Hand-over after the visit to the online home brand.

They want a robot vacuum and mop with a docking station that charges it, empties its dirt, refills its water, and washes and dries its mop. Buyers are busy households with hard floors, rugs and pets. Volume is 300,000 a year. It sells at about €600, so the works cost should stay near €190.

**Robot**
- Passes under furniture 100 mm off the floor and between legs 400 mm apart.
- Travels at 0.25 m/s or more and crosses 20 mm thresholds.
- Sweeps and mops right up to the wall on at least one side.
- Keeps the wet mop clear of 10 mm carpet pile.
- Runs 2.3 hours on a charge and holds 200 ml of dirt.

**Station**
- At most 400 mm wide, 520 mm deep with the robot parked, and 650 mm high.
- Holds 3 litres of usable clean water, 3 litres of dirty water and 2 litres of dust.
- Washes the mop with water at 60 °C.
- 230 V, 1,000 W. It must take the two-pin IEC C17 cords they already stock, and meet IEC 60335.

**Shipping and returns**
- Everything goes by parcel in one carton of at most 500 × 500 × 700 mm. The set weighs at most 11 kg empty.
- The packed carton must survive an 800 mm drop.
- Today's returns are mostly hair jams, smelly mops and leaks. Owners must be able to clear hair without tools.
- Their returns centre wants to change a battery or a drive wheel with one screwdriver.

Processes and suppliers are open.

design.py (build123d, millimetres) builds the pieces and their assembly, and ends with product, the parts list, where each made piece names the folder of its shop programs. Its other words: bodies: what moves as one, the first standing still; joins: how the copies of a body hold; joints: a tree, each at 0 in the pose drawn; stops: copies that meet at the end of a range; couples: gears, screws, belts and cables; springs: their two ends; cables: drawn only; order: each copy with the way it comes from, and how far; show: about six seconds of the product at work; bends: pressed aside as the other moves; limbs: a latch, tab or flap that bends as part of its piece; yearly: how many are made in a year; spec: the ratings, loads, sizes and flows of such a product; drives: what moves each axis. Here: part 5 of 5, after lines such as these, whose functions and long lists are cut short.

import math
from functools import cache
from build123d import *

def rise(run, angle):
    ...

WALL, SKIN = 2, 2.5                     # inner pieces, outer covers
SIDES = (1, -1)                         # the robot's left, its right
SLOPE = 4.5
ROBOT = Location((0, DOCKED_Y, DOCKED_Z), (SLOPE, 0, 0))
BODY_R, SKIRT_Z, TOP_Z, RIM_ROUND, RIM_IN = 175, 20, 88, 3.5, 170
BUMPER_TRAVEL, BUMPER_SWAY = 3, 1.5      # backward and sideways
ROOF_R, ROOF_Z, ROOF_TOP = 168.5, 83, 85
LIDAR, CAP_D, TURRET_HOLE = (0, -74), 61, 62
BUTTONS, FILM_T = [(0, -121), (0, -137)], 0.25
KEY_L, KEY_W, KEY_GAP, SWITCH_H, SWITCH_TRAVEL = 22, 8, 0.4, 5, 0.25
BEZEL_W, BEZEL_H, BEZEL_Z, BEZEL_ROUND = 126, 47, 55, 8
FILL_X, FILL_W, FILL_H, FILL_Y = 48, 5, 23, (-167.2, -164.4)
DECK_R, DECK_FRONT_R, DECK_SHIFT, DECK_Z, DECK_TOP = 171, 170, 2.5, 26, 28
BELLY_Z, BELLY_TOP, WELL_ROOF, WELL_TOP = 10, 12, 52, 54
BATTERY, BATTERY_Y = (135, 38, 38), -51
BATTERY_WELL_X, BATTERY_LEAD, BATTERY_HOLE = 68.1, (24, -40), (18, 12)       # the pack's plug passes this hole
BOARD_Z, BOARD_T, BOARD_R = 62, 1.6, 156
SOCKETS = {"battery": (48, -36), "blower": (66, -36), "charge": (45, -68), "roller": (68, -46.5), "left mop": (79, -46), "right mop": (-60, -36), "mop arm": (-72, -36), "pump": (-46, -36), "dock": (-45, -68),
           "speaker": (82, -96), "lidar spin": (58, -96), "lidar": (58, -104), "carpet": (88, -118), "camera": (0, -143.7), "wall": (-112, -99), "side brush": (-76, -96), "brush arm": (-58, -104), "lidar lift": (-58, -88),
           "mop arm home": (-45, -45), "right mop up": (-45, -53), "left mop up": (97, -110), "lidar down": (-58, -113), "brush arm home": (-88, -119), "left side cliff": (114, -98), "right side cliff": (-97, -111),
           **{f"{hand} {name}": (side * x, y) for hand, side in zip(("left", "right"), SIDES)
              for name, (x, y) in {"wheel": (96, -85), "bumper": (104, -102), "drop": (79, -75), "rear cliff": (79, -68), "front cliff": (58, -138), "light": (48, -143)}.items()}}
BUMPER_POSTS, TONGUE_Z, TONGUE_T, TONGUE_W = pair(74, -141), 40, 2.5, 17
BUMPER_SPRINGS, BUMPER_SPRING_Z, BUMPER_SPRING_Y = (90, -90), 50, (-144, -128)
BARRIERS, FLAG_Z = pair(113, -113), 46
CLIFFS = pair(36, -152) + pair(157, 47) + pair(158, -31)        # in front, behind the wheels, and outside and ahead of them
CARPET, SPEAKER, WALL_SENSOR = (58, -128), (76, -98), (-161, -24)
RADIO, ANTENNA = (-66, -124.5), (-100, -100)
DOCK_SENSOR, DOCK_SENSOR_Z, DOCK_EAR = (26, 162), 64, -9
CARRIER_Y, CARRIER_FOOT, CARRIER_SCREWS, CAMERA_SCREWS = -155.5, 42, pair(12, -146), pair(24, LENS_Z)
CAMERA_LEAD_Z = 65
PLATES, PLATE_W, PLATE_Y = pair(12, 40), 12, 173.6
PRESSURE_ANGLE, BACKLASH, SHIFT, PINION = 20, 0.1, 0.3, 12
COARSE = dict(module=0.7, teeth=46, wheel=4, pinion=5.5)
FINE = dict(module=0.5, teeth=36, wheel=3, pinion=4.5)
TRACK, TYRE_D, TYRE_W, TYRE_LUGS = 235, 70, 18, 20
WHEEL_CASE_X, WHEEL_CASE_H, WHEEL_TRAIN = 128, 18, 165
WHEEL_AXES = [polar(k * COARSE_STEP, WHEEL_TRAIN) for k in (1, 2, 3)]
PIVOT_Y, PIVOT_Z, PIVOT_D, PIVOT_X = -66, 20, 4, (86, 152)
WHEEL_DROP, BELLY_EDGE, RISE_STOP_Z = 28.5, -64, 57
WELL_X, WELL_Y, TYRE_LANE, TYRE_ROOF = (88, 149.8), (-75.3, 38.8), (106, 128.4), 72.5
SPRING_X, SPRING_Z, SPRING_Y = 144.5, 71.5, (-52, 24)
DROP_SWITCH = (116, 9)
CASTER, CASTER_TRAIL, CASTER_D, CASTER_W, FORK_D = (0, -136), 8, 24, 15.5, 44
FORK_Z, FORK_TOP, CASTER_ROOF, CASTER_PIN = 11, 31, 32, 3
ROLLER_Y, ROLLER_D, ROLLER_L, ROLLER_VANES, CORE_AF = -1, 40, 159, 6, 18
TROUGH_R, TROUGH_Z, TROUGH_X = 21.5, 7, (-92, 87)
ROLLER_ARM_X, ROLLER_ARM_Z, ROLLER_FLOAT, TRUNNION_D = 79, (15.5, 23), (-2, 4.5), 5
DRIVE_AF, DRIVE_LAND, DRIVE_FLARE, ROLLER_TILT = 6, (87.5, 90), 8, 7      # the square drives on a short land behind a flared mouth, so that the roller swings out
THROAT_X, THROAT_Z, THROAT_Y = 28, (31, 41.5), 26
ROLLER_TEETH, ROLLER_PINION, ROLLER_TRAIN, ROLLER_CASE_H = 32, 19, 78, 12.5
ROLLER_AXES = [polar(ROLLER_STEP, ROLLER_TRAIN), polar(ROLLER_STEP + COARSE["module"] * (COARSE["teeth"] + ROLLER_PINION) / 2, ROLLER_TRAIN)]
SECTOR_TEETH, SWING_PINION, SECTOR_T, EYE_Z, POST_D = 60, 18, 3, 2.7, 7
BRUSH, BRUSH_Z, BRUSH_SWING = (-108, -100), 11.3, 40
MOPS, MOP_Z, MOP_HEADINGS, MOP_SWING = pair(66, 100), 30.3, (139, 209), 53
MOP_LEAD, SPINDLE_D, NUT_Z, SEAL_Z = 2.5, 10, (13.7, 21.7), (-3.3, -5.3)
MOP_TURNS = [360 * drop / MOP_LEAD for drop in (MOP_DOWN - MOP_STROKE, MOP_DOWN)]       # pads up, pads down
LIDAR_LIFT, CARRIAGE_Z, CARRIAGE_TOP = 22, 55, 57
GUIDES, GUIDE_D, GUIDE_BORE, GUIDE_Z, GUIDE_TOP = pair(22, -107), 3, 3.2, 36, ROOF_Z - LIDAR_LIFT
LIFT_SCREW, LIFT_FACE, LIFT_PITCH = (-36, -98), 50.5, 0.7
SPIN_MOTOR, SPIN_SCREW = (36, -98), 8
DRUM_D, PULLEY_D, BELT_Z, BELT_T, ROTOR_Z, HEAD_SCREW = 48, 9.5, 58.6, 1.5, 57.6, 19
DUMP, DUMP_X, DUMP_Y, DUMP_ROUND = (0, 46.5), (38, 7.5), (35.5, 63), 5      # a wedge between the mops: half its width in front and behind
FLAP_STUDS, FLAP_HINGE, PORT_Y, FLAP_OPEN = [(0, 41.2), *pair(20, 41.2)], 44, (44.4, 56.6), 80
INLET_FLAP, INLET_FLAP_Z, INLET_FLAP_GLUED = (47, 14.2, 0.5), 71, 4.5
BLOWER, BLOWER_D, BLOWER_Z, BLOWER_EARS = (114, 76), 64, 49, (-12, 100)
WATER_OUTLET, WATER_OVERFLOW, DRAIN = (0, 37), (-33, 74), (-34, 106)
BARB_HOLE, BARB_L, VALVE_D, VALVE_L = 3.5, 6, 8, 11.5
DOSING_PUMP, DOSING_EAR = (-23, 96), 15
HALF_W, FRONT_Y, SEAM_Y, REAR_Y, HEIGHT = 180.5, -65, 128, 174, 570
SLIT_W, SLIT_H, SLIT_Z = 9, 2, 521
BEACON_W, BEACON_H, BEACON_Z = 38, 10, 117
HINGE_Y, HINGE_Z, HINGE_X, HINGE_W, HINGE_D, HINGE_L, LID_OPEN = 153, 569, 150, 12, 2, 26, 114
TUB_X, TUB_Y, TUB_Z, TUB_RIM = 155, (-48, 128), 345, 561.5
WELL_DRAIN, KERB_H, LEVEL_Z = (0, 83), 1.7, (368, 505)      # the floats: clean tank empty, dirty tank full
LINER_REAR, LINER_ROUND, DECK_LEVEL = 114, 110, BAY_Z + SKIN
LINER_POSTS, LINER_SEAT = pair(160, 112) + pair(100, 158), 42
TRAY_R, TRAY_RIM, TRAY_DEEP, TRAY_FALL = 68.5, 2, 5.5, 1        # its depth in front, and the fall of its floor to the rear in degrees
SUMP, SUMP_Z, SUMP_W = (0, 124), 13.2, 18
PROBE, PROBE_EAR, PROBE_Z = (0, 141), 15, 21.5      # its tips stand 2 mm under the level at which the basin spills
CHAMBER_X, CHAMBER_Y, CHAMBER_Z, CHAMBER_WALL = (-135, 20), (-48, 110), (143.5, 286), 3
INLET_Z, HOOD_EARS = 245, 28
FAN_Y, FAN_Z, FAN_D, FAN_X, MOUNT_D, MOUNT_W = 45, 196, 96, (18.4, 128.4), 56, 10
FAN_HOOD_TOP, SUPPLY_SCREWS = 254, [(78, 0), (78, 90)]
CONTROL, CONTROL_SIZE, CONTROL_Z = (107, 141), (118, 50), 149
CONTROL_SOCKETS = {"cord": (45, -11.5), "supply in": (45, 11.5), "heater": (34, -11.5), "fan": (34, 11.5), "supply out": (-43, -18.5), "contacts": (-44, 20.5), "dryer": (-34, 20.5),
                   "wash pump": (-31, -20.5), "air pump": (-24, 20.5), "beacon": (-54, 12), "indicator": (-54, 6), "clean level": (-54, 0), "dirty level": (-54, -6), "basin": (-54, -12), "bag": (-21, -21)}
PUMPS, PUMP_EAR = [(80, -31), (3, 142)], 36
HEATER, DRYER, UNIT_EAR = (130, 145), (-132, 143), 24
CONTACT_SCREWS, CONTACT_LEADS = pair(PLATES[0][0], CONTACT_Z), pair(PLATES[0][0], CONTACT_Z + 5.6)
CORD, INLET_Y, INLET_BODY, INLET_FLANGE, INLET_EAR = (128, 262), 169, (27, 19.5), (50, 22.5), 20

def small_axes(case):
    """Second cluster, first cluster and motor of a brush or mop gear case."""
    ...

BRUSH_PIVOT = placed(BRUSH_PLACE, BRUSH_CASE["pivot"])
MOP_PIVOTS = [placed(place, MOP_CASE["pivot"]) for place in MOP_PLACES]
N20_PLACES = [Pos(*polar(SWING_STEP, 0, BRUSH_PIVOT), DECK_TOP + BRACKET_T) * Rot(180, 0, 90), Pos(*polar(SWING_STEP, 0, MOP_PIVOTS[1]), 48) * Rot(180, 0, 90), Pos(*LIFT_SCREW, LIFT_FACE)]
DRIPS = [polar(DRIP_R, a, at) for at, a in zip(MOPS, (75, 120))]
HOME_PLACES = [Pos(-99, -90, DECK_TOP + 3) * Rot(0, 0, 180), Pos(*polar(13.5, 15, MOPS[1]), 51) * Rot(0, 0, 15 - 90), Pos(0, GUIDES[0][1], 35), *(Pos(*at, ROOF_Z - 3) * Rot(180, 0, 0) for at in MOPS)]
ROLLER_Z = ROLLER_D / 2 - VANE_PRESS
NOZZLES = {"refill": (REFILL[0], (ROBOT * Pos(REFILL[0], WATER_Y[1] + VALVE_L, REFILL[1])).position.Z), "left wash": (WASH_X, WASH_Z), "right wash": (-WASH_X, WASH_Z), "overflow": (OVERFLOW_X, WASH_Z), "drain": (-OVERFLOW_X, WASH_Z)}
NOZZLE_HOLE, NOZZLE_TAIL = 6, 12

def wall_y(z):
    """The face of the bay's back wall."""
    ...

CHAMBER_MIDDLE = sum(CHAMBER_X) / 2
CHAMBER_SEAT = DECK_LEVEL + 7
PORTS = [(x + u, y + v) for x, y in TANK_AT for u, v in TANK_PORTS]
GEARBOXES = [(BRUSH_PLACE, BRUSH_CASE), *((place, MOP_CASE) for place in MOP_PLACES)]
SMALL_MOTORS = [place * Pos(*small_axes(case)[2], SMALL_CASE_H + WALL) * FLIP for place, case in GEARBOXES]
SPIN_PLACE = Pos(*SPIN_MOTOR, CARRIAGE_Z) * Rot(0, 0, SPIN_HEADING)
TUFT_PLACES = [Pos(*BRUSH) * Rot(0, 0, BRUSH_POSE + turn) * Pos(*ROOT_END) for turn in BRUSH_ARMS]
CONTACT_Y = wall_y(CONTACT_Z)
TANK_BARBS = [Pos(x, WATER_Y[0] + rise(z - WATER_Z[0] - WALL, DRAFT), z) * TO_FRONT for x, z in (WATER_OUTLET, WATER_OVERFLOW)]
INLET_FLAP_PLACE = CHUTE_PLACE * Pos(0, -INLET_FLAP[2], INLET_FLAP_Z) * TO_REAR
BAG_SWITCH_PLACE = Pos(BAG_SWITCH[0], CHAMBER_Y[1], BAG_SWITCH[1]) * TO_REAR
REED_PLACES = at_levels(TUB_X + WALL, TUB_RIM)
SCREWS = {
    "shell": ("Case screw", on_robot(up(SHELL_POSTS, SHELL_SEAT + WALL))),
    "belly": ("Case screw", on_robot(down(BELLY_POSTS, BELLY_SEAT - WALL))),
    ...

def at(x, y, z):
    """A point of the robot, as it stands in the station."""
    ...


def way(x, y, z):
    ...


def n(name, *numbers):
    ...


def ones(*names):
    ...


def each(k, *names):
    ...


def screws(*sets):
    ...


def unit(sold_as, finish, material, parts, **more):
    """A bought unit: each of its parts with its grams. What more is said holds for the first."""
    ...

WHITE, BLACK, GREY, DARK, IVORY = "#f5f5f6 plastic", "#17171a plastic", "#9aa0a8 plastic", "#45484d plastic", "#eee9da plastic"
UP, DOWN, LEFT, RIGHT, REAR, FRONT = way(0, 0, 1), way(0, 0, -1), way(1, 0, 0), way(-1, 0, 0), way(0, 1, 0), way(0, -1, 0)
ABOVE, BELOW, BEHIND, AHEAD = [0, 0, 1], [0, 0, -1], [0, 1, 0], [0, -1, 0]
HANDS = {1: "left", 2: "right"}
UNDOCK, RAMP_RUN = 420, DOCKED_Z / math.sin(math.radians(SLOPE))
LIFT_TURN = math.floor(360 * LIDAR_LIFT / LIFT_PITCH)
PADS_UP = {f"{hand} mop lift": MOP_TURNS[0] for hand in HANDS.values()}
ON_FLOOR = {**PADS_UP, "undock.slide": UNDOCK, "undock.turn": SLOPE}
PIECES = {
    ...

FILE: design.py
    **unit("dust bag 2.5 l with collar", "#f0efe8 plastic", "nonwoven fabric", {"Dust bag": 18}),
    **unit("hose socket with barb and spring clip, 10 mm", "#8a8d92 plastic", "silicone", {"Port socket": 2}),
    **unit("self-closing tank valve 8 mm, anti-siphon, opens at 10 kPa", "#8a8d92 plastic", "silicone", {"Tank valve": 1}),
    **unit("umbrella vacuum relief valve, opens at 8 kPa, button-in", "#8a8d92 plastic", "silicone", {"Relief valve": 0.3}),
    **unit("level float with magnet, in its cage", WHITE, "ABS", {"Level float": 4}),
    **unit("self-adhesive reed switch 3.3 V", BLACK, "ABS", {"Reed switch": 1.5}),
    **unit("two-pin water probe 3.3 V, stainless pins", BLACK, "PP", {"Water probe": 2}),
    **unit("sealed plunger switch 3.3 V", BLACK, "PBT", {"Bag switch": 2}),
    **unit("open-cell foam motor filter 46 x 40 x 4 with self-adhesive rim", "#2a2a2a plastic", "foam", {"Motor filter": 0.4}),
}

BODIES = {
    "station": ones("Base"),
    "top lid": ones("Top lid") + n("Hinge pin", 1, 2),
    "dust fan": ones("Dust fan impeller"),
    "robot": [*ones("Chassis", "Bottom cover", "Upper shell", "Robot lid", "Button panel", "Panel film", "Counterweight", "Dock sensor", "Camera carrier", "Camera bar", "Camera mask", "Main board", "Battery", "Battery pad", "Carpet sensor", "Wall sensor", "Speaker", "Caster stem",
                    "Lift motor", "Bin", "Bin lid", "Bin seal", "Bin flap", "Bin chute", "Inlet flap", "Antenna", "Filter", "Filter gasket", "Filter seal", "Fan duct", "Fan duct floor", "Blower seal", "Blower", "Water tank", "Water tank floor", "Refill valve", "Dosing pump", "Mop case", "Mop cover", "Spindle seal", "Thin bearing outer"),
              *(copy for k in HANDS for copy in each(k, "Bumper spring", "Wheel spring", "Charging plate", "Light barrier", "Drop sensor", "Swing motor", "Guide rod")),
              *n("Pivot washer", 1, 2), *n("Penny washer", 1, 2, 3), *n("Cliff sensor", 1, 2, 3, 4, 5, 6), *n("Home sensor", 1, 2, 3, 4, 5), *n("Motor bracket", 1, 2, 3), *n("Magnet", 9, 10, 11, 12, 13), *n("LED", 2, 3), *n("Fine gear pin", 2, 5), *n("Hose barb", 1, 2, 3, 4, 5), "Small motor-2",
              *screws("shell", "belly", "board", "carrier", "blower", "pivots", "dock sensor", "weight", "gear cover 2", "brackets", "deck", "sensors", "home sensors", "roof sensors", "small motor 2", "gear motor 1", "gear motor 2", "gear motor 3", "camera")],
    "bumper": ones("Bumper", "Bezel", "Window") + n("Light guide", 1, 2),
    "caster": ones("Caster fork", "Caster axle"),
    "caster wheel": ones("Caster wheel"),
    "roller housing": ones("Roller housing", "Roller guard", "Guard lip", "Bellows", "Idle bearing outer", "Roller case", "Roller cover", "Drive bearing outer", "Roller gear pin", "Roller motor") + screws("roller cover", "roller motor"),
    "roller": ones("Roller core", "Roller sleeve", "Drive plug", "Idle plug", "Idle bearing inner", "Roller gear", "Drive bearing inner"),
    "roller cluster": ["Coarse cluster-3"],
    "roller rotor": ones("Roller pinion", "Roller motor shaft"),
    "brush arm": ones("Brush arm", "Brush cover", "Small motor") + n("Fine gear pin", 1, 4) + screws("gear cover 1", "small motor 1"),
    "side brush": ones("Brush gear", "Side brush") + n("Bristle tuft", 1, 2) + screws("brush"),
    "mop arm": each(2, "Mop case", "Mop cover", "Spindle seal", "Thin bearing outer") + ["Small motor-3", "Wave washer-1"] + n("Fine gear pin", 3, 6) + screws("gear cover 3", "small motor 3"),
    "brush arm rotor": each(1, "Swing pinion", "Swing motor shaft"),
    "mop arm rotor": each(2, "Swing pinion", "Swing motor shaft"),
    "lidar lift": ones("Lidar carriage", "Lidar cap", "Lift nut", "Lidar coupler", "Spin motor", "Lidar belt") + ["Thin bearing inner-3"] + screws("spin motor"),
    "lift screw": ones("Lift screw"),
    "lidar": ones("Lidar rotor", "Lidar head") + ["Thin bearing outer-3"] + screws("lidar head"),
    "lidar rotor": ones("Lidar pulley", "Spin motor shaft"),
    "blower": ones("Blower impeller"),
}


def hinge(name, on, point, axis, **more):
    return {"name": name, "type": "hinge", "on": on, "moves": name, "at": point, "axis": axis, **more}


def gears(follower, driver, ratio, *between):
    return {"follows": follower, "drive": driver, "ratio": round(ratio, 7), "between": list(between)}


def drive(joint, motor, k, rated, peak, speed, **more):
    return {"joint": joint, "by": each(k, motor, motor + " shaft"), "rated": rated, "peak": peak, "speed": speed, **more}


def put(copies, way=None, travel=120, **more):
    return {"put": [copies] if isinstance(copies, str) else copies, **({"from": way, "travel": travel} if way else {}), **more}


def group(name, *steps):
    return {"group": name, "steps": list(steps)}


def screw_in(key, travel=100):
    return put(screws(key), [round(v, 5) for v in SCREWS[key][1][0].z_axis.direction], travel)


def joined(kind, host, *copies):
    return [[copy, host, kind] for copy in copies]


JOINTS = [
    hinge("top lid", "station", [0, HINGE_Y, HINGE_Z], [-1, 0, 0], range=[0, LID_OPEN], holds_by="hand"),
    hinge("dust fan", "station", [FAN_X[0] + 40, FAN_Y, FAN_Z], [1, 0, 0]),
    # Docked, the tyres lie behind a ridge of the ramp. With the pads raised, the wheels drive the robot over it, down the ramp and about the room
    {"name": "undock", "type": "turn-slide", "on": "station", "moves": "robot", "at": at(0, -RAMP_RUN, 0), "axis": AHEAD, "about": RIGHT, "range": {"slide": [0, UNDOCK], "turn": [0, SLOPE]}, "after": {**PADS_UP, "undock.slide": UNDOCK}, "lifts_off": True, "comes_out": True,
     "holds_by": ones("Tyre", "Ramp")},
    {"name": "bumper", "type": "slide", "on": "robot", "moves": "bumper", "at": at(0, BUMPER_POSTS[0][1], TONGUE_Z + 1), "axis": REAR, "range": [0, BUMPER_TRAVEL]},
    hinge("caster", "robot", at(*CASTER, FORK_TOP - 2), UP),
    hinge("caster wheel", "caster", at(0, CASTER[1] + CASTER_TRAIL, CASTER_D / 2), LEFT),
    hinge("roller housing", "robot", at(0, PIVOT_Y, PIVOT_Z), LEFT, range=list(ROLLER_FLOAT), lifted=True, after=ON_FLOOR),
    hinge("roller", "roller housing", at(0, ROLLER_Y, ROLLER_Z), LEFT),
    *(hinge(name, "roller housing", at(TROUGH_X[1] + 6, ROLLER_Y + u, ROLLER_Z + v), LEFT) for name, (u, v) in zip(("roller cluster", "roller rotor"), ROLLER_AXES)),
    hinge("brush arm", "robot", at(*BRUSH_PIVOT, BRUSH_Z + 7), UP, range=[0, BRUSH_SWING]),
    hinge("side brush", "brush arm", at(*BRUSH, BRUSH_Z), UP),
    hinge("mop arm", "robot", at(*MOP_PIVOTS[1], MOP_Z + 7), UP, range=[0, MOP_SWING], after=ON_FLOOR),
    *(hinge(name, "robot", at(*place.position), UP) for name, place in zip(("brush arm rotor", "mop arm rotor"), N20_PLACES)),
    hinge("lift screw", "robot", at(*LIFT_SCREW, LIFT_FACE), DOWN, range=[0, LIFT_TURN]),
    {"name": "lidar lift", "type": "slide", "on": "robot", "moves": "lidar lift", "at": at(0, GUIDES[0][1], CARRIAGE_Z), "axis": UP, "range": [0, LIDAR_LIFT]},
    hinge("lidar", "lidar lift", at(*LIDAR, ROTOR_Z + 2), UP),
    hinge("lidar rotor", "lidar lift", at(*SPIN_MOTOR, CARRIAGE_Z), UP),
    hinge("blower", "robot", at(*BLOWER, BLOWER_Z + 22), UP),
]
COUPLES = [
    gears("roller cluster", "roller", -ROLLER_TEETH / PINION, "Coarse cluster-3", "Roller gear-1"),
    gears("roller rotor", "roller cluster", -COARSE["teeth"] / ROLLER_PINION, "Roller pinion-1", "Coarse cluster-3"),
    gears("brush arm rotor", "brush arm", -SECTOR_TEETH / SWING_PINION, "Swing pinion-1", "Brush arm-1"),
    gears("mop arm rotor", "mop arm", -SECTOR_TEETH / SWING_PINION, "Swing pinion-2", "Mop case-2"),
    gears("lidar lift", "lift screw", LIFT_PITCH / 360, "Lift nut-1", "Lift screw-1"),
    {"follows": "lidar rotor", "drive": "lidar", "between": ["Lidar rotor-1", "Lidar pulley-1"], "belt": "Lidar belt-1"},
]
DRIVES = [
    drive("roller", "Roller motor", 1, 0.06, 0.25, 7800),
    drive("side brush", "Small motor", 1, 0.1, 0.3, 1320),
    drive("brush arm", "Swing motor", 1, 0.3, 0.36, 90),
    drive("mop arm", "Swing motor", 2, 0.3, 0.36, 90),
    drive("lidar", "Spin motor", 1, 0.003, 0.008, 2160),
    {"joint": "lift screw", "by": ones("Lift motor", "Lift screw"), "rated": 0.005, "peak": 0.009, "speed": 6000},
    {"joint": "blower", "by": ones("Blower", "Blower impeller"), "rated": 0.006, "peak": 0.012, "speed": 400000},
    {"joint": "dust fan", "by": ones("Dust fan", "Dust fan impeller"), "rated": 0.12, "peak": 0.3, "speed": 210000},
]
STOPS = [
    {"joint": "top lid", "at": 0, "between": ones("Top lid", "Tank well")},
    {"joint": "top lid", "at": LID_OPEN, "between": ones("Top lid", "Tank well")},
    *({"joint": "bumper", "at": end, "between": ones("Bumper", "Chassis")} for end in (0, BUMPER_TRAVEL)),
    {"joint": "lidar lift", "at": LIDAR_LIFT, "between": ones("Lidar carriage", "Upper shell")},
    {"joint": "roller housing", "at": ROLLER_FLOAT[0], "between": ones("Roller housing", "Bottom cover")},
    {"joint": "roller housing", "at": ROLLER_FLOAT[1], "between": ones("Roller housing", "Chassis")},
]
SPRINGS = [{"copy": f"Bumper spring-{k}", "from": ["bumper", at(x, BUMPER_SPRING_Y[0], BUMPER_SPRING_Z)], "to": ["robot", at(x, BUMPER_SPRING_Y[1], BUMPER_SPRING_Z)]} for k, x in enumerate(BUMPER_SPRINGS, 1)]
JOINS = [
    *joined("glue", "Front cover-1", "Trim strip-1", *n("Magnet", 1, 2, 3, 4)), *joined("glue", "Bag chamber-1", "Motor filter-1", *n("Magnet", 5, 6, 7, 8)), *joined("press", "Bag chamber-1", "Door seal-1", "Dust bag-1"), ["Door seal-1", "Bag door-1", "glue"],
    *([f"Magnet-{k}", f"Magnet-{k + 4}", "magnet"] for k in (1, 2, 3, 4)),
    ["Indicator lens-1", "Station shell-1", "glue"], ["LED-1", "Indicator lens-1", "glue"], *joined("press", "Top lid-1", *n("Hinge pin", 1, 2)),
    ["Ramp-1", "Base-1", "rests"], ["Channel cover-1", "Base-1", "weld"], ["Mouth seal-1", "Base-1", "glue"], ["Wash tray-1", "Base-1", "rests"], ["Riser-1", "Base-1", "glue"],
    ["Dryer duct cover-1", "Dryer duct-1", "weld"], ["Dryer duct-1", "Dryer-1", "press"], ["Beacon window-1", "Bay liner-1", "glue"], ["Beacon-1", "Beacon window-1", "glue"], *joined("press", "Bay liner-1", *n("Nozzle", 1, 2, 3, 4, 5)),
    *joined("press", "Dust fan-1", *n("Fan mount", 1, 2)), *joined("press", "Tank well-1", *n("Port socket", 1, 2, 3, 4, 5)), *joined("glue", "Tank well-1", *n("Reed switch", 1, 2)),
    ["Tank valve-1", "Tank-1", "press"], ["Standpipe-1", "Tank-1", "glue"], *joined("glue", "Tank-2", *n("Standpipe", 2, 3)), ["Float valve-1", "Standpipe-3", "glue"],
    *joined("glue", "Robot lid-1", *n("Magnet", 9, 10, 11, 12)), *([f"Magnet-{k}", screw, "magnet"] for k, screw in enumerate(screws("shell")[2:], 9)),
    *joined("glue", "Upper shell-1", "Button panel-1", "Antenna-1", *n("Charging plate", 1, 2)), ["Panel film-1", "Button panel-1", "glue"], ["Bezel-1", "Bumper-1", "glue"], *joined("glue", "Bezel-1", "Window-1", *n("Light guide", 1, 2)),
    *joined("glue", "Camera carrier-1", "Camera mask-1", *n("LED", 2, 3)), ["Battery pad-1", "Chassis-1", "glue"], *joined("press", "Chassis-1", *n("Guide rod", 1, 2), *n("Hose barb", 3, 4, 5)),
    ["Magnet-13", "Chassis-1", "glue"], ["Magnet-13", "Caster stem-1", "magnet"], ["Wave washer-1", "Mop case-2", "rests"],
    ["Caster axle-1", "Caster fork-1", "press"], *joined("press", "Side brush-1", *n("Bristle tuft", 1, 2)),
    ["Roller guard-1", "Roller housing-1", "snap"], ["Guard lip-1", "Roller guard-1", "glue"], ["Bellows-1", "Roller housing-1", "press"], ["Roller sleeve-1", "Roller core-1", "press"], *joined("glue", "Roller core-1", *ones("Drive plug", "Idle plug")),
    ["Idle bearing inner-1", "Idle plug-1", "press"], ["Drive bearing inner-1", "Roller gear-1", "press"], *joined("press", "Roller case-1", *ones("Drive bearing outer", "Roller gear pin")), ["Roller pinion-1", "Roller motor shaft-1", "press"],
    ["Lift nut-1", "Lidar carriage-1", "press"],      # a knurled insert, melted in
    ["Lidar coupler-1", "Lidar carriage-1", "glue"], ["Thin bearing inner-3", "Lidar carriage-1", "press"], ["Lidar cap-1", "Lidar carriage-1", "weld"], ["Thin bearing outer-3", "Lidar rotor-1", "press"], ["Lidar pulley-1", "Spin motor shaft-1", "press"],
    ["Bin seal-1", "Bin lid-1", "glue"], ["Bin seal-1", "Bin-1", "press"], ["Bin-1", "Bin flap-1", "stake"], ["Inlet flap-1", "Bin chute-1", "glue"], ["Bin chute-1", "Bin-1", "weld"],
    ["Fan duct-1", "Fan duct floor-1", "weld"], *joined("glue", "Fan duct-1", "Filter seal-1", "Blower seal-1"), ["Water tank-1", "Water tank floor-1", "weld"], *joined("press", "Water tank-1", "Refill valve-1", *n("Hose barb", 1, 2)),
]
KEYS = [{"name": f"{name} key", "of": "Upper shell-1", "box": [[-KEY_L, y - KEY_W / 2 - 0.5, BOARD_Z], [4.5, y + KEY_W / 2 + 0.5, TOP_Z]],
         "at": at(-KEY_L, y, (ROOF_Z + ROOF_TOP) / 2), "axis": REAR, "range": [0, round(math.degrees((KEY_GAP + SWITCH_TRAVEL) / KEY_L), 1)]} for name, (_, y) in zip(("dock", "start"), BUTTONS)]
FLAPS = [{"name": "inlet flap", "of": "Inlet flap-1", "box": [[-INLET_FLAP[0], INLET_FLAP_GLUED, -1], [INLET_FLAP[0], INLET_FLAP[1] + 1, 2]],
          "at": at(*(INLET_FLAP_PLACE * Pos(0, INLET_FLAP_GLUED, INLET_FLAP[2] / 2)).position), "axis": RIGHT, "range": [0, FLAP_OPEN]},
         {"name": "bin flap", "of": "Bin flap-1", "box": [[-DUMP_X[0], FLAP_HINGE, -1], [DUMP_X[0], DUMP_Y[1], 2]], "at": at(0, FLAP_HINGE, DECK_TOP - 0.5), "axis": RIGHT, "range": [0, FLAP_OPEN]}]
MODULES = []

# The two wheel modules
for (k, hand), side in zip(HANDS.items(), SIDES):
    arm, wheel, second, first, rotor = (f"{hand} {name}" for name in ("suspension", "wheel", "wheel cluster 2", "wheel cluster 1", "wheel rotor"))
    case, cover = ones(f"{hand.title()} wheel case", f"{hand.title()} wheel cover")
    outboard, inboard, ratio = way(side, 0, 0), way(-side, 0, 0), -COARSE["teeth"] / PINION
    clusters, pins = each(k, "Steel cluster", "Coarse cluster"), n("Wheel gear pin", k, k + 2)
    BODIES |= {arm: [case, cover, *pins, *each(k, "Axle bearing outer", "Wheel motor", "Pivot pin"), *screws(f"wheel cover {k}", f"wheel motor {k}")], wheel: each(k, "Wheel hub", "Tyre", "Axle", "Axle bearing inner", "Wheel gear"),
               second: clusters[:1], first: clusters[1:], rotor: each(k, "Wheel pinion", "Wheel motor shaft")}
    JOINTS += [hinge(arm, "robot", at(side * WHEEL_CASE_X, PIVOT_Y, PIVOT_Z), RIGHT, range=[0, WHEEL_DROP], lifted=True, after=ON_FLOOR),
               *(hinge(name, arm, at(side * (WHEEL_CASE_X + 5), u, TYRE_D / 2 + v), LEFT) for name, (u, v) in zip((wheel, second, first, rotor), [(0, 0), *WHEEL_AXES]))]
    COUPLES += [gears(second, wheel, ratio, clusters[0], f"Wheel gear-{k}"), gears(first, second, ratio, clusters[1], clusters[0]), gears(rotor, first, ratio, f"Wheel pinion-{k}", clusters[1])]
    DRIVES += [drive(wheel, "Wheel motor", k, 0.25, 1, 490)]
    STOPS += [{"joint": arm, "at": 0, "between": [case, "Chassis-1"]}, {"joint": arm, "at": WHEEL_DROP, "between": [f"Wheel motor-{k}", "Chassis-1"]}]
    SPRINGS += [{"copy": f"Wheel spring-{k}", "from": [arm, at(side * SPRING_X, SPRING_Y[0], SPRING_Z)], "to": ["robot", at(side * SPRING_X, SPRING_Y[1], SPRING_Z)]}]
    JOINS += [*joined("press", case, *pins, *each(k, "Axle bearing outer", "Pivot pin")), *joined("press", f"Axle-{k}", *each(k, "Wheel hub", "Axle bearing inner", "Wheel gear")), [*each(k, "Tyre", "Wheel hub"), "press"], [*each(k, "Wheel pinion", "Wheel motor shaft"), "press"]]
    MODULES += [group(wheel, put(f"Wheel hub-{k}"), put(f"Tyre-{k}", inboard), put(f"Axle-{k}", inboard)),
                group(arm, put(case), put(each(k, "Axle bearing inner", "Axle bearing outer"), inboard), put(each(k, "Wheel motor", "Wheel motor shaft"), inboard), screw_in(f"wheel motor {k}"), put(f"Wheel pinion-{k}", outboard),
                      put([*pins, f"Pivot pin-{k}"], outboard), put(clusters[1], outboard), put(clusters[0], outboard), put("@" + wheel, inboard), put(f"Wheel gear-{k}", outboard), put(cover, outboard), screw_in(f"wheel cover {k}"))]

# The three fine gear trains: side brush, left mop, right mop. The mops turn against each other.
MOP_HOSTS, FORWARD = {1: "robot", 2: "mop arm"}, {"side brush": UP, "left mop": DOWN, "right mop": UP}
for k, (output, on, case, cover, gear) in enumerate([("side brush", "brush arm", "Brush arm-1", "Brush cover-1", "Brush gear-1"),
                                                     *((f"{hand} mop", MOP_HOSTS[k], *each(k, "Mop case", "Mop cover"), f"{hand.title()} mop gear-1") for k, hand in HANDS.items())], 1):
    second, first, rotor = (f"{output} {name}" for name in ("cluster 2", "cluster 1", "rotor"))
    (place, sizes), ratio, mop = GEARBOXES[k - 1], -FINE["teeth"] / PINION, k - 1
    clusters, pins = n("Fine cluster", k, k + 3), n("Fine gear pin", k, k + 3)
    BODIES |= {second: clusters[:1], first: clusters[1:], rotor: each(k, "Fine pinion", "Small motor shaft")}
    JOINTS += [hinge(name, on, at(*(place * Pos(*axis, 8)).position), FORWARD[output]) for name, axis in zip((second, first, rotor), small_axes(sizes))]
    COUPLES += [gears(second, output, -sizes["teeth"] / PINION, clusters[0], gear), gears(first, second, ratio, clusters[1], clusters[0]), gears(rotor, first, ratio, f"Fine pinion-{k}", clusters[1])]
    JOINS += [*joined("press", case, *pins), [*each(k, "Fine pinion", "Small motor shaft"), "press"]]
    bearing = [put(each(mop, "Thin bearing inner", "Thin bearing outer"), DOWN)] if mop else []
    seal = [put(f"Spindle seal-{mop}", UP)] if mop else []
    stop = [put(f"Stop washer-{mop}", UP), screw_in(f"spindle {mop}")] if mop else []
    if mop:     # the spindle is screwed into its gear first, so that its thread never passes the seal
        MODULES += [group(f"{output} spindle", put(gear), put(f"{output.capitalize()} spindle-1", DOWN))]
    MODULES += [group(f"{output} motor", put(cover), *bearing, put(each(k, "Small motor", "Small motor shaft"), UP), screw_in(f"small motor {k}"), put(f"Fine pinion-{k}", DOWN)),
                group(f"{output} drive", put(case), *seal, put(pins, UP), put(f"@{output} spindle" if mop else gear, UP), put(clusters[0], UP), put(clusters[1], UP), put(f"@{output} motor", UP), screw_in(f"gear cover {k}"), *stop)]

TANK_FITTINGS = {1: ones("Tank valve", "Standpipe", "Level float"), 2: [*n("Standpipe", 2, 3), "Float valve-1", "Level float-2"]}       # clean water, dirty water

# Each mop spindle screws down out of its gear when the motor runs forward, and up when it reverses; the seal's drag holds it back meanwhile.
for (k, hand), side, centre in zip(HANDS.items(), SIDES, MOPS):
    mop, lift = f"{hand} mop", f"{hand} mop lift"
    gear, spindle = ones(f"{mop.capitalize()} gear", f"{mop.capitalize()} spindle")
    BODIES |= {mop: [gear, f"Thin bearing inner-{k}"], lift: [spindle, *each(k, "Stop washer", "Mop disc", "Mop magnet", "Mop pad"), *screws(f"spindle {k}")]}
    JOINTS += [hinge(mop, MOP_HOSTS[k], at(*centre, MOP_Z + 5), FORWARD[mop]),
               {"name": lift, "type": "screw", "on": mop, "moves": lift, "at": at(*centre, MOP_Z + NUT_Z[0]), "axis": way(0, 0, side), "pitch": -side * MOP_LEAD, "range": MOP_TURNS}]
    DRIVES += [drive(mop, "Small motor", k + 1, 0.15, 0.4, 1080)]
    STOPS += [{"joint": lift, "at": MOP_TURNS[1], "between": [f"Stop washer-{k}", gear]}]
    JOINS += [[f"Thin bearing inner-{k}", gear, "press"], [*each(k, "Thin bearing outer", "Mop cover"), "press"], [*each(k, "Mop magnet", "Mop disc"), "glue"], [f"Mop magnet-{k}", spindle, "magnet"],
              [*each(k, "Mop pad", "Mop disc"), "glue"],     # hook-and-loop tape
              [*each(k, "Swing pinion", "Swing motor shaft"), "press"], [*each(k, "Tank seal", "Tank lid"), "glue"], [*each(k, "Tank lid", "Tank"), "snap"], [*each(k, "Tank handle", "Tank lid"), "weld"], [f"Tank-{k}", "Tank well-1", "rests"],
              [*each(k, "Level float", "Tank"), "glue"], [*each(k, "Relief valve", "Tank lid"), "press"]]
    MODULES += [group(f"{hand} pad", put(f"Mop disc-{k}"), put(f"Mop magnet-{k}", UP), put(f"Mop pad-{k}", DOWN)),
                group(f"swing motor {k}", put(each(k, "Swing motor", "Swing motor shaft")), put(f"Motor bracket-{k}", DOWN), screw_in(f"gear motor {k}"), put(f"Swing pinion-{k}", DOWN)),
                group(f"tank lid {k}", put(f"Tank lid-{k}"), put(f"Tank handle-{k}", ABOVE), put(each(k, "Tank seal", "Relief valve"), BELOW)),
                group(f"tank {k}", put(f"Tank-{k}"), *(put(copy, ABOVE, 250) for copy in TANK_FITTINGS[k]), put(f"@tank lid {k}", ABOVE))]

MODULES += [
    group("roller", put("Roller core-1"), put("Roller sleeve-1", LEFT, 200), put("Drive plug-1", LEFT), put("Idle plug-1", RIGHT), put(ones("Idle bearing inner", "Idle bearing outer"), RIGHT)),
    group("roller drive", put("Roller case-1"), put(ones("Drive bearing inner", "Drive bearing outer"), LEFT), put(ones("Roller motor", "Roller motor shaft"), RIGHT), screw_in("roller motor"),
          put("Roller gear-1", LEFT), put("Roller gear pin-1", LEFT), put("Roller pinion-1", LEFT), put("Coarse cluster-3", LEFT), put("Roller cover-1", LEFT)),
    group("guard", put("Roller guard-1"), put("Guard lip-1", path=[way(0, -8, 0), way(0, 0, -40)])),
    group("roller module", put("Roller housing-1"), put("@roller drive", LEFT), screw_in("roller cover"), put("Bellows-1", REAR)),
    group("caster", put("Caster fork-1"), put("Caster stem-1", DOWN), put("Caster wheel-1", DOWN), put("Caster axle-1", LEFT)),
    group("brush", put("Side brush-1"), *(put(f"Bristle tuft-{k}", way(*place.x_axis.direction), 40) for k, place in enumerate(TUFT_PLACES, 1))),
    group("lift motor", put(ones("Lift motor", "Lift screw")), put("Motor bracket-3", UP), screw_in("gear motor 3")),
    group("lidar rotor", put("Lidar rotor-1"), put(each(3, "Thin bearing inner", "Thin bearing outer"), DOWN)),
    group("lidar", put("Lidar carriage-1"), put("Lift nut-1", UP), put(ones("Spin motor", "Spin motor shaft"), DOWN), screw_in("spin motor"), put("Lidar pulley-1", UP), put("@lidar rotor", UP),
          put("Lidar belt-1", in_place="wound"), put("Lidar coupler-1", DOWN), put("Lidar head-1", UP), screw_in("lidar head"), put("Lidar cap-1", UP)),
    group("duct", put("Fan duct floor-1"), put("Fan duct-1", UP), put("Filter seal-1", RIGHT), put("Blower seal-1", UP)),
    group("water tank", put("Water tank floor-1"), put("Water tank-1", UP), put(n("Hose barb", 1, 2), FRONT)),
    group("bezel", put("Bezel-1"), put(ones("Window") + n("Light guide", 1, 2), REAR)),
    group("bumper", put("Bumper-1"), put("@bezel", REAR, 200), put(n("Bumper spring", 1, 2), REAR, 200)),
    group("cameras", put("Camera carrier-1"), put("Camera bar-1", FRONT), screw_in("camera"), put("Camera mask-1", FRONT), put(n("LED", 2, 3), REAR)),
    group("upper shell", put("Upper shell-1"), put(n("Charging plate", 1, 2), REAR), put("Button panel-1", UP), put("Panel film-1", UP), put(["Antenna-1", *n("Home sensor", 4, 5)], DOWN), screw_in("roof sensors")),
    group("bin lid", put("Bin lid-1"), put("Bin seal-1", DOWN)),
    group("chute", put("Bin chute-1"), put("Inlet flap-1", FRONT)),
    group("bin", put("Bin-1"), put("Bin flap-1", DOWN), put("@chute", path=[way(0, 3, 0), way(0, 0, 80)]), put(ones("Filter", "Filter gasket"), UP), put("@bin lid", UP)),
    group("robot lid", put("Robot lid-1"), put(n("Magnet", 9, 10, 11, 12), DOWN)),
    group("robot", put("Chassis-1"), put("Magnet-13", UP), put(["@roller module", "@left suspension", "@right suspension", "@caster", "@side brush drive"], DOWN), put("Pivot washer-1", DOWN), put(screws("pivots")[:1], DOWN),
          put("Counterweight-1", DOWN), screw_in("weight"), put("Battery pad-1", DOWN), put("Battery-1", DOWN), put("Bottom cover-1", DOWN), screw_in("belly"), put(n("Wheel spring", 1, 2), UP),
          put(["@left mop drive", "@right mop drive"], UP), put(["@swing motor 1", "@swing motor 2", "@lift motor"], UP), screw_in("brackets"), put(n("Home sensor", 1, 2, 3), UP), screw_in("home sensors"), put(n("Guide rod", 1, 2), UP), put("@lidar", UP),
          put([*n("Cliff sensor", 1, 2, 3, 4, 5, 6), *ones("Carpet sensor", "Speaker", "Dosing pump"), *n("Hose barb", 3, 4, 5), "@duct", "@water tank"], UP), screw_in("deck"),
          put([*ones("Wall sensor", "Dock sensor"), *n("Light barrier", 1, 2), *n("Drop sensor", 1, 2)], UP), screw_in("sensors"), screw_in("dock sensor"),
          put(ones("Blower", "Blower impeller"), UP), screw_in("blower"), put("@bumper", UP), put("@cameras", path=[way(0, 1.8, 0), way(0, 0, 10), way(0, 1.8, 0), way(0, 0, 100)]), screw_in("carrier"),
          put("Wave washer-1", UP), put(["Pivot washer-2", *n("Penny washer", 1, 2, 3)], UP), put(screws("pivots")[1:], UP), put("Main board-1", UP), screw_in("board"), put("@upper shell", UP), screw_in("shell"), put("Refill valve-1", REAR),
          # What the owner takes out comes last. The roller's square goes in at a slant, and its idle end swings up into the saddle
          put("@roller", turn={"at": at(sum(DRIVE_LAND) / 2, ROLLER_Y, ROLLER_Z), "axis": FRONT, "angle": ROLLER_TILT}, path=[way(-8, 0, -rise(8, ROLLER_TILT)), way(0, 0, -80)]), put("@guard", DOWN),
          put("@brush", DOWN), screw_in("brush"), put(["@left pad", "@right pad"], DOWN), put("@bin", UP), put("@robot lid", UP)),
    group("beacon", put("Beacon window-1"), put("Beacon-1", BEHIND)),
    group("liner", put("Bay liner-1"), put("@beacon", BEHIND), put(n("Dock contact", 1, 2), AHEAD, 200), screw_in("contacts", 200)),
    group("dryer duct", put("Dryer duct-1"), put("Dryer duct cover-1", AHEAD)),
    group("chamber", put("Bag chamber-1"), put(ones("Inlet hood", "Bag switch"), BEHIND), screw_in("inlet hood"), screw_in("bag switch"), put(n("Magnet", 5, 6, 7, 8), AHEAD, 200),
          put("Motor filter-1", path=[[-20, 0, 0], [0, -200, 0]])),
    group("fan", put(ones("Dust fan", "Dust fan impeller")), put("Fan mount-1", RIGHT), put("Fan mount-2", LEFT)),
    group("well", put("Tank well-1"), put(n("Port socket", 1, 2, 3, 4, 5), BELOW, 60), put("Reed switch-1", [1, 0, 0]), put("Reed switch-2", [-1, 0, 0]), put(["@tank 1", "@tank 2"], ABOVE, 260), put("Top lid-1", ABOVE), put("Hinge pin-1", LEFT), put("Hinge pin-2", RIGHT)),
    group("shell", put("Station shell-1"), put("Indicator lens-1", BEHIND, 200), put("LED-1", BEHIND, 200), put("@well", BEHIND, 260), screw_in("well", 200)),
    group("rear panel", put("Rear panel-1"), put("Mains inlet-1", BEHIND), screw_in("inlet")),
    group("door", put("Bag door-1"), put("Door seal-1", BEHIND)),
    group("front cover", put("Front cover-1"), put("Trim strip-1", BELOW), put(n("Magnet", 1, 2, 3, 4), BEHIND)),
]
ORDER = [
    *MODULES, put("Base-1"), put("Channel cover-1", BELOW), put(ones("Water heater", "Dryer", "Water probe", "Mouth seal", "Riser"), ABOVE, 200), screw_in("wet units"), screw_in("probe"), put("@dryer duct", path=[[0, -3, 0], [0, 0, 200]]),
    put("@liner", ABOVE, 250), screw_in("liner", 200), put(n("Nozzle", 1, 2, 3, 4, 5), AHEAD, 200),
    put(ones("Wash pump", "Air pump", "Control board"), ABOVE, 200), screw_in("pumps", 200), screw_in("control", 200),
    put("@chamber", ABOVE, 200), screw_in("chamber", 200), put("@fan", ABOVE, 200), put("Fan hood-1", ABOVE, 200), screw_in("fan hood", 200),
    put(ones("Power supply", "Control box"), ABOVE, 200), screw_in("supply"), screw_in("box", 200), put("@shell", ABOVE, 600), screw_in("jambs"), put("@rear panel", BEHIND, 250), screw_in("rear panel", 250),
    put("Dust bag-1", AHEAD, 200), put("@door", AHEAD), put("@front cover", AHEAD),
    put("Wash tray-1", turn={"at": at(0, MOPS[0][1] + TRAY_R, TRAY_RIM), "axis": RIGHT, "angle": 14}, path=[way(0, -15, 6), way(0, 0, 25), way(0, -300, 0)]), put("Ramp-1", ABOVE, 60), put("@robot", path=[way(0, -4, 1), way(0, -7, 5), way(0, -2, 4), way(0, -410, 0)]),
]

# Robot. Rails: 14.4 V 7 A from the battery through a 10 A fuse. A power switch, which the start key closes and the STM32 holds, feeds 5 V 2 A and 3.3 V 2 A; switched off, the robot draws 0.1 mA.
#   The dock's 20 V feed both converters through a diode, and a MAX1873 charges the pack at 2 A up to 16.8 V by itself, so a flat robot starts on its dock.
#   Wheels (0.4 A, peak 1.4 A, Hall encoders), roller (1 A, peak 3.3 A), side brush and mops (0.4 A, peak 0.9 A), swing arms (0.15 A) and lidar lift (0.1 A): a DRV8870 (3.6 A) each,
#   whose shunt sets the peak and is read by the STM32, which stops a jammed motor. JST PH leads (2 A); roller, blower (3.8 A, its own driver, speed by PWM) and battery (AWG 18, with thermistor): JST VH (10 A).
#   Lidar spin motor and dosing pump (JST ZH) and lights: a MOSFET each at 5 V. Speaker: PAM8302 (JST GH). No plug fits a socket of another voltage.
#   Cliff, carpet, wall, dock, bumper, drop and home sensors at 3.3 V: inputs of the STM32, JST SH leads. Lidar (5 V) and cameras (flat cable): inputs of the processor module. Radio: a coaxial lead to the antenna.
#   Either key, or a dropped wheel, stops all drives. The mops go down their last two turns at half speed, so that finger and dog meet softly.
# Station. 230 V from the inlet through a 6.3 A fuse: a 16 A relay each for the dust fan (2.8 A) and the water heater (3.7 A), which never run together, and the supply of 20 V 5 A, all on JST VH.
#   20 V, 4.4 A at most, through a MOSFET each: wash pump and its valve, air pump (0.25 A each), dryer (1.8 A), charging contacts (2 A). 3.3 V: controller, beacon, indicator, sensors.
#   Pump and heater run only while both reed switches are closed (each tank in place, the clean one not empty, the dirty one not full) and the basin's probe is dry; the fan only with a bag on its switch.
# Each lead: diameter and finish of its cores (a sensor's lie in one sheath), the body that it starts on, its start and the way it leaves, its end and the way it arrives
EAST, WEST = [1, 0, 0], [-1, 0, 0]
RED, WIRE, HOSE, FLAT, MAINS = ["red rubber"], ["black rubber"], ["#dfe6ea plastic"], ["#c98a2b plastic"], ["brown rubber", "blue rubber"]
PAIR, SIGNAL = RED + WIRE, ["white rubber"]
PIN_PITCH = {**dict.fromkeys(("battery", "blower", "roller", "supply out"), 3.96), "dryer": 2.5, "lidar spin": 1.5, "pump": 1.5, "speaker": 1.25, **dict.fromkeys(("cord", "supply in", "fan", "heater"), 7.92),        # JST VH, XH, ZH and GH
             **dict.fromkeys(("left light", "right light", "indicator"), 1)}       # JST SH; the others are PH, at 2
SOCKET_Z = BOARD_Z + BOARD_T + 5


def to_board(socket, d, cores, start, leaving, body="robot", aside=0):
    return d, cores, body, start, leaving, (SOCKETS[socket][0] + aside, SOCKETS[socket][1], SOCKET_Z), BELOW


def to_control(socket, d, cores, start, leaving, aside=0):
    x, y = CONTROL_SOCKETS[socket]
    return d, cores, "station", start, leaving, (CONTROL[0] + x + aside, CONTROL[1] + y, CONTROL_Z + BOARD_T + 5), BELOW


def tail(place, length):
    return tuple((place * Pos(0, 0, -length)).position)


ROBOT_LEADS = {
    "battery": to_board("battery", 2, PAIR + SIGNAL, (*BATTERY_LEAD, BELLY_TOP + BATTERY[2] - 0.3), ABOVE),
    "tank": (3, HOSE, "robot", tail(TANK_BARBS[0], -BARB_L), AHEAD, (DOSING_PUMP[0] + 11, DOSING_PUMP[1], 62), WEST),
    "tank overflow": (3, HOSE, "robot", tail(TANK_BARBS[1], -BARB_L), AHEAD, (*DRAIN, DECK_TOP + BARB_L), BELOW),
    "antenna": (1.1, WIRE, "robot", (ANTENNA[0] + 15, ANTENNA[1], ROOF_Z - 0.6), EAST, (RADIO[0] - 5, RADIO[1] + 4, SOCKET_Z - 1), BELOW),
    **{name: to_board(name, 1.2, WIRE, tuple((place * Pos(4 * side, 0, 2)).position), list(side * place.x_axis.direction))
       for name, place, side in zip(("brush arm home", "mop arm home", "lidar down", "left mop up", "right mop up"), HOME_PLACES, (-1, 1, 1, -1, -1))},
    **{f"{hand} drip": (3, HOSE, "robot", (DOSING_PUMP[0] + 5 * side, DOSING_PUMP[1], DECK_TOP + 42), ABOVE, (*drip, DECK_TOP + BARB_L), BELOW) for hand, side, drip in zip(HANDS.values(), SIDES, DRIPS)},
    "blower": to_board("blower", 1.7, PAIR + SIGNAL, (BLOWER[0], BLOWER[1] - 22, BLOWER_Z + 24), AHEAD),
    "roller": to_board("roller", 1.7, PAIR, (58, ROLLER_Y + ROLLER_AXES[1][0], ROLLER_Z + ROLLER_AXES[1][1] + 13.8), ABOVE, "roller housing"),
    "left mop": to_board("left mop", 1, PAIR, tail(SMALL_MOTORS[1], 30.8), ABOVE),
    "right mop": to_board("right mop", 1, PAIR, tail(SMALL_MOTORS[2], 30.8), ABOVE, "mop arm"),
    "side brush": to_board("side brush", 1, PAIR, (tail(SMALL_MOTORS[0], 0)[0], BRUSH[1] + 12.2, 53), BEHIND, "brush arm"),
    "brush arm": to_board("brush arm", 0.9, PAIR, tail(N20_PLACES[0], 24), ABOVE),
    "mop arm": to_board("mop arm", 0.9, PAIR, tail(N20_PLACES[1], 24), ABOVE),
    "lidar lift": to_board("lidar lift", 0.9, PAIR, (LIFT_SCREW[0], LIFT_SCREW[1] + 5, 31), BEHIND),
    "lidar spin": to_board("lidar spin", 0.9, PAIR, tail(SPIN_PLACE, 12.3), BELOW, "lidar lift"),
    "lidar": to_board("lidar", 1.2, WIRE, (LIDAR[0], LIDAR[1] - 3.5, CARRIAGE_Z + 0.3), BELOW, "lidar lift"),
    "pump": to_board("pump", 0.9, PAIR, (DOSING_PUMP[0] - 11, DOSING_PUMP[1], 60), WEST),
    "speaker": to_board("speaker", 0.9, PAIR, (*SPEAKER, DECK_TOP + 7), ABOVE),
    "carpet": to_board("carpet", 1.2, WIRE, (*CARPET, DECK_TOP + 8), ABOVE),
    "wall": to_board("wall", 1.2, WIRE, (*WALL_SENSOR, 50), ABOVE),
    "dock": to_board("dock", 1.2, WIRE, (DOCK_SENSOR[0] + 8, DOCK_SENSOR[1], DOCK_SENSOR_Z + 6), EAST),
    "camera": (0.3, FLAT, "robot", (0, CARRIER_Y, CAMERA_LEAD_Z), BEHIND, (0, SOCKETS["camera"][1] - 3, CAMERA_LEAD_Z - 0.4), BEHIND),
}
for k, (hand, side) in enumerate(zip(HANDS.values(), SIDES)):
    ROBOT_LEADS |= {
        f"{hand} wheel": to_board(f"{hand} wheel", 1.3, PAIR + SIGNAL, (side * 92, WHEEL_AXES[2][0], TYRE_D / 2 + WHEEL_AXES[2][1] + 11), ABOVE, f"{hand} suspension", -3),
        f"{hand} plate": to_board("charge", 1.5, (RED, WIRE)[k], (PLATES[k][0], PLATE_Y, PLATES[k][1]), AHEAD, aside=-1.25 * side),
        f"{hand} front cliff": to_board(f"{hand} front cliff", 1.2, WIRE, (*CLIFFS[k], DECK_TOP + 9), ABOVE),
        f"{hand} rear cliff": to_board(f"{hand} rear cliff", 1.2, WIRE, (*CLIFFS[k + 2], DECK_TOP + 9), ABOVE),
        f"{hand} side cliff": to_board(f"{hand} side cliff", 1.2, WIRE, (CLIFFS[k + 4][0], CLIFFS[k + 4][1] - 7, DECK_TOP + 5), AHEAD),
        f"{hand} bumper": to_board(f"{hand} bumper", 1.2, WIRE, (BARRIERS[k][0] - 4 * side, BARRIERS[k][1], FLAG_Z + 4), ABOVE),
        f"{hand} drop": to_board(f"{hand} drop", 1.2, WIRE, (side * (DROP_SWITCH[0] - 4), 0, TYRE_ROOF + 7), [-side, 0, 0]),
        f"{hand} light": to_board(f"{hand} light", 0.9, PAIR, (side * FILL_X, CARRIER_Y + SKIN + 5, BEZEL_Z), BEHIND),
    }
PORT_Z, PUMP_Z, SUPPLY_Z = TUB_Z - 18, CHAMBER_SEAT + 13, FAN_HOOD_TOP + 25
TAILS = {name: (x, wall_y(z) + NOZZLE_TAIL, z) for name, (x, z) in NOZZLES.items()}
STATION_LEADS = {
    "clean": (6, HOSE, "station", (*PORTS[0], PORT_Z), BELOW, (PUMPS[0][0] + 22, PUMPS[0][1], PUMP_Z + 12), BELOW),
    "wash": (5, HOSE, "station", (PUMPS[0][0] + 30, PUMPS[0][1], PUMP_Z + 5), EAST, (HEATER[0] - 18, HEATER[1], LINER_SEAT + 68), EAST),
    **{name: (5, HOSE, "station", (HEATER[0] - 18, HEATER[1] + 5 * side, LINER_SEAT + 18), WEST, TAILS[name], AHEAD) for name, side in (("left wash", -1), ("right wash", 1))},
    "overflow": (5, HOSE, "station", (*PORTS[1], PORT_Z), BELOW, TAILS["overflow"], AHEAD),
    "drain": (5, HOSE, "station", (*WELL_DRAIN, PORT_Z), BELOW, TAILS["drain"], AHEAD),
    "refill": (4, HOSE, "station", (PUMPS[0][0] - 22, PUMPS[0][1], PUMP_Z + 12), ABOVE, TAILS["refill"], AHEAD),
    "sump": (6, HOSE, "station", (*SUMP, SUMP_Z + 1.5), ABOVE, (*PORTS[2], PORT_Z), ABOVE),
    "vacuum": (6, HOSE, "station", (*PORTS[3], PORT_Z), BELOW, (PUMPS[1][0] - 20, PUMPS[1][1], PUMP_Z + 12), BELOW),
    "cord": to_control("cord", 2, MAINS, (CORD[0], INLET_Y - 27, CORD[1]), AHEAD),
    "supply in": to_control("supply in", 1.8, MAINS, (95, FAN_Y + 40, SUPPLY_Z), BEHIND),
    "fan": to_control("fan", 1.8, MAINS, (FAN_X[1] - 1, FAN_Y, FAN_Z), EAST),
    "heater": to_control("heater", 1.8, MAINS, (HEATER[0] + 10, HEATER[1] - 12, LINER_SEAT + 60), AHEAD),
    "supply out": to_control("supply out", 1.8, PAIR, (62, FAN_Y + 40, SUPPLY_Z), BEHIND),
    "dryer": to_control("dryer", 1.4, PAIR, (*DRYER, LINER_SEAT + 60), ABOVE, -1.25),
    "wash pump": to_control("wash pump", 1.3, PAIR + SIGNAL, (PUMPS[0][0] + 10, PUMPS[0][1], PUMP_Z + 12), ABOVE),
    "air pump": to_control("air pump", 1.1, PAIR, (PUMPS[1][0] + 22, PUMPS[1][1], PUMP_Z + 12), ABOVE),
    "beacon": to_control("beacon", 1.4, WIRE, (0, LINER_REAR + 12, BEACON_Z), BEHIND),
    "indicator": to_control("indicator", 1, PAIR, (0, FRONT_Y + 13, SLIT_Z), BELOW),
    **{name: to_control(name, 1.2, WIRE, tuple((place * Pos(2.5, 0, -4)).position), BELOW) for name, place in zip(("clean level", "dirty level"), REED_PLACES)},
    "basin": to_control("basin", 1.2, WIRE, (*PROBE, LINER_SEAT + 8), ABOVE),
    "bag": to_control("bag", 1.2, WIRE, tail(BAG_SWITCH_PLACE, -8), BEHIND),
    **{f"{hand} contact": to_control("contacts", 1.6, colour, (x, CONTACT_Y, z), BEHIND, 1.25 * side) for hand, side, colour, (x, z) in zip(HANDS.values(), SIDES, (RED, WIRE), CONTACT_LEADS)},
}
# Where each lead runs between its ends
WAYS = {
    "tank overflow": [(-35, 102, 66)],
    "antenna": [(-74, -106, 79)],
    "brush arm home": [(-88, -91, 38), (-109, -115, 65), (-100, -118, 79)],
    "mop arm home": [(-57, 74, 63), (-59, -12, 74), (-50, -38, 78)],
    "lidar down": [(15, -111, 46), (-4, -115, 75)],
    "left mop up": [(53, 94, 78), (77, 65, 75), (87, -40, 78)],
    "right mop up": [(-77, -6, 80)],
    "left side cliff": [(149, -70, 63), (123, -87, 81)],
    "right side cliff": [(-147, -71, 66), (-131, -81, 79)],
    "battery": [(28, -41, 78)],
    "tank": [(0, 106, 40), (1, 99, 53), (-4, 97, 60)],
    "left drip": [(-13, 96, 79), (-1, 97, 80), (13, 104, 67), (56, 112, 60)],
    "right drip": [(-32, 99, 79), (-46, 110, 79)],
    "blower": [(107, 36, 78), (83, 16, 81), (71, -6, 79), (68, -29, 80)],
    "roller": [(56, -25, 76), (65, -43, 80)],
    "left mop": [(37, 125, 81), (53, 108, 76), (54, 98, 75), (78, 74, 75), (78, 24, 73), (84, 14, 79), (84, -6, 80), (79, -43, 77)],
    "right mop": [(-102, 77, 80), (-92, 41, 76), (-88, 29, 75)],
    "side brush": [(-76, -76, 51), (-90, -67, 73)],
    "brush arm": [(-43, -105, 64), (-51, -104, 75)],
    "mop arm": [(-67, 46, 77), (-70, 36, 75), (-72, -34, 76)],
    "lidar lift": [(-37, -88, 60), (-52, -88, 75)],
    "lidar spin": [(37, -98, 38), (44, -98, 30), (55, -94, 32), (45, -85, 68), (51, -89, 78)],
    "lidar": [(18, -76, 40), (48, -89, 81)],
    "pump": [(-72, 66, 61), (-73, -10, 77)],
    "speaker": [(88, -76, 61), (86, -82, 74), (82, -93, 75)],
    "carpet": [(82, -138, 63), (87, -128, 75)],
    "wall": [(-147, -62, 78), (-114, -98, 75)],
    "camera": [(0, -151, 65)],
    "left wheel": [(93, -56, 70), (94, -60, 79.5), (94, -78, 80)],
    "left plate": [(27, 112, 54), (71, 72, 74), (61, -13, 81)],
    "left front cliff": [(51, -149, 70), (60, -145, 82)],
    "left rear cliff": [(153, 32, 59), (142, 10, 67), (129, -10, 75), (86, -57, 79)],
    "left bumper": [(111, -114, 69), (106, -106, 74)],
    "left drop": [(95, -12, 80)],
    "left light": [(52, -141, 56), (61, -145, 60), (59, -150, 69), (51, -144, 77)],
    "right wheel": [(-93, -56, 70), (-96, -60, 79.5), (-99, -78, 80)],
    "right plate": [(10, 158, 59), (27, 135, 77), (39, 116, 81), (75, 61, 79), (69, 3, 78), (63, -25, 77)],
    "right front cliff": [(-60, -148, 61), (-60, -149, 71), (-59, -142, 74)],
    "right rear cliff": [(-151, 25, 62), (-141, 7, 68), (-124, -17, 77), (-91, -53, 77)],
    "right bumper": [(-111, -114, 69), (-106, -106, 74)],
    "right drop": [(-80, -61, 78)],
    "right light": [(-53, -141, 55), (-58, -147, 61), (-55, -155, 68), (-50, -147, 76)],
    "dock": [(39, 160, 69), (40, 155, 68), (21, 138, 70), (18, 128, 71), (14, 124, 75), (6, 116, 75), (-20, 116, 75), (-63, 72, 75), (-64, 53, 75), (-60, 47, 75), (-60, -22, 73), (-54, -32, 73), (-54, -46, 73), (-47, -54, 76), (-46, -66, 75)],
    "drain": [(-3, 117, 280), (-12, 153, 185), (-14, 157, 112)],
    "clean level": [(154, 44, 335), (110, 101, 253), (102, 109, 211), (102, 101, 147), (95, 101, 142), (91, 119, 156)],
    "dirty level": [(-154, 122, 406), (22, 120, 204), (48, 110, 148), (64, 107, 147), (71, 114, 167)],
    "basin": [(-2, 157, 135), (14, 143, 146), (32, 133, 145), (54, 113, 143), (63, 109, 146), (64, 116, 165)],
    "bag": [(17, 116, 157), (24, 98, 146), (37, 91, 147), (64, 104, 146), (80, 115, 160)],
    "clean": [(128, -5, 236)],
    "wash": [(136, 58, 183), (133, 90, 189), (44, 156, 190), (17, 166, 162), (15, 161, 128), (29, 155, 114)],
    "refill": [(47, -28, 247), (35, -12, 185), (56, -14, 148), (73, 23, 144), (63, 59, 144), (-4, 138, 144), (-8, 157, 143), (-10, 165, 135), (-16, 164, 115)],
    "sump": [(0, 124, 27), (0, 131.5, 53), (0, 132, 72), (4, 136, 93), (16, 150, 116), (11, 158, 143), (-23, 162, 159), (-48, 124, 163), (-80, 115, 146), (-113, 140, 155), (-104, 138, 202), (-90, 124, 225), (-85, 121, 259), (-68, 120, 279), (-38, 87, 311)],
    "vacuum": [(-109, 86, 311), (-82, 101, 301), (-52, 132, 281), (-33, 133, 261), (-26, 136, 201)],
    "cord": [(145, 77, 181), (138, 89, 148), (133, 109, 147), (141, 121, 175), (153, 127, 175)],
    "supply in": [(91, 112, 234), (94, 90, 182), (108, 89, 148), (121, 102, 144), (127, 116, 164), (136, 140, 179), (153, 150, 175)],
    "fan": [(140, 99, 145), (120, 125, 171), (126, 148, 180), (142, 153, 173)],
    "heater": [(129, 108, 168), (137, 121, 178), (142, 128, 171)],
    "supply out": [(26, 108, 157), (43, 99, 144), (60, 105, 146), (67, 110, 164), (66, 118, 166)],
    "dryer": [(-99, 134, 145), (-91, 132, 151), (17, 119, 148), (38, 113, 143), (55, 111, 146), (74, 124, 170)],
    "wash pump": [(72, -25, 186), (74, -9, 145), (77, 16, 144), (72, 86, 143), (76, 100, 144), (80, 106, 147), (95, 114, 177)],
    "air pump": [(32, 132, 183), (45, 128, 145), (66, 121, 145), (81, 114, 150), (96, 124, 169)],
    "beacon": [(1, 146, 122), (8, 153, 142), (30, 139, 146), (56, 129, 146), (80, 114, 145), (88, 115, 161)],
    "indicator": [(71, -48, 340), (132, 36, 266), (126, 101, 219), (104, 110, 181), (104, 107, 149), (97, 108, 144), (89, 113, 151), (88, 126, 163), (83, 137, 165)],
    "left contact": [(4, 148, 126), (12, 153, 141), (33, 140, 146), (58, 128, 144), (72, 113, 144), (77, 111, 153), (70, 131, 167)],
    "right contact": [(25, 157, 141), (33, 159, 144), (68, 115, 144), (81, 116, 154), (68, 150, 170)],
    "left wash": [(70, 145, 60), (45, 142, 46)],
    "right wash": [(58, 142, 42), (-26, 149, 42)],
    "overflow": [(22, 159, 156), (19, 162, 89), (19, 148, 56)],
}


def cable(name, lead, frame):
    d, cores, body, start, leaving, end, arriving = lead
    points = [Vector(*p) for p in (start, *WAYS[name], end)]
    chords = [(b - a).normalized() for a, b in zip(points, points[1:])]
    headings = [Vector(*leaving), *((a + b).normalized() for a, b in zip(chords, chords[1:])), Vector(*arriving)]
    fixed, turn = "station" if body == "station" else "robot", Rot(*frame.orientation)
    across = [Vector(*(BEHIND if cores is MAINS else EAST))]     # the cores lie side by side, without a twist
    for after, before in zip(headings[::-1], headings[-2::-1]):
        across.insert(0, across[0] - (after + before) * across[0].dot(before) / (1 + after.dot(before)))
    across[-1] *= PIN_PITCH.get(name, 2) / d      # and fan out to the socket's pins
    through = lambda aside: [[body if k < 2 else fixed, [round(v, 2) for v in (frame * Pos(p + a * aside)).position], [round(v, 3) for v in (turn * Pos(h)).position]] for k, (p, h, a) in enumerate(zip(points, headings, across))]
    return [{"d": d, "finish": finish, "through": through(d * (k - (len(cores) - 1) / 2))} for k, finish in enumerate(cores)]


CABLES = [core for leads, frame in ((ROBOT_LEADS, ROBOT), (STATION_LEADS, Location())) for name, lead in leads.items() for core in cable(name, lead, frame)]

def rolled(distance):
    wheels = {f"{hand} wheel": round(math.degrees(2 * distance / TYRE_D)) for hand in HANDS.values()}
    return {"undock.slide": distance, "caster wheel": round(math.degrees(2 * distance / CASTER_D)), **wheels}


def sweeping(turns):
    return {"lidar": 540 * turns, "roller": 720 * turns, "side brush": 360 * turns, "blower": 1000 * turns}


def mopping(lift, turns):
    """The gears screw the pads up (0) or down (1), and at the lower stop they take them round."""
    return {joint: MOP_TURNS[lift] + more for hand in HANDS.values() for joint, more in ((f"{hand} mop lift", 0), (f"{hand} mop", 360 * turns))}


SHOW = [
    {"move": {**mopping(1, 0), "dust fan": 720}, "seconds": 0.3},
    {"move": {**mopping(1, 1), "dust fan": 1440}, "seconds": 0.4},
    {"move": {**mopping(0, 1), "lift screw": LIFT_TURN, "lidar": 180}, "seconds": 0.7},
    {"move": {**rolled(120), "undock.turn": 1.8, "lidar": 400}, "seconds": 0.7, "steady": True},
    {"move": {**rolled(260), "undock.turn": SLOPE, **sweeping(1)}, "seconds": 0.8, "steady": True},
    {"move": {**rolled(UNDOCK), **sweeping(2)}, "seconds": 0.9, "steady": True},
    {"move": {**mopping(1, 1), **sweeping(3)}, "seconds": 0.8, "steady": True},
    {"move": {"brush arm": BRUSH_SWING, "mop arm": MOP_SWING, **mopping(1, 3), **sweeping(4)}, "seconds": 1, "steady": True},
    {"move": {"brush arm": 0, "mop arm": 0, **mopping(1, 5), **sweeping(5)}, "seconds": 1, "steady": True},
]

product = {
    "name": "Robot vacuum and mop with wash station",
    "yearly": 300000,
    "pieces": PIECES,
    "bodies": BODIES,
    "joins": JOINS,
    "joints": JOINTS,
    "stops": STOPS,
    "couples": COUPLES,
    "drives": DRIVES,
    "limbs": [*KEYS, *FLAPS],
    "bends": [ones("Bellows", "Chassis"), ones("Bellows", "Bin")],
    "springs": SPRINGS,
    "cables": CABLES,
    "order": ORDER,
    "show": SHOW,
    "spec": {"size": [361, 455, 572], "grams": 9700, "volts": 230, "watts": 1000, "run_hours": 2.3, "hot": {"Water heater-1": 80},
             "flows": [{"of": "air", "in": at(0, THROAT_Y - 2, sum(THROAT_Z) / 2), "out": at(BLOWER[0] - 23, BLOWER[1] + 36, BLOWER_Z + 10), "open": {"inlet flap": FLAP_OPEN}, "bore": 8},
                       {"of": "air", "in": at(0, THROAT_Y - 2, sum(THROAT_Z) / 2), "out": [CHAMBER_MIDDLE, CHAMBER_Y[1] - 8, INLET_Z], "open": {"inlet flap": FLAP_OPEN, "bin flap": FLAP_OPEN}, "bore": 8}]},
}
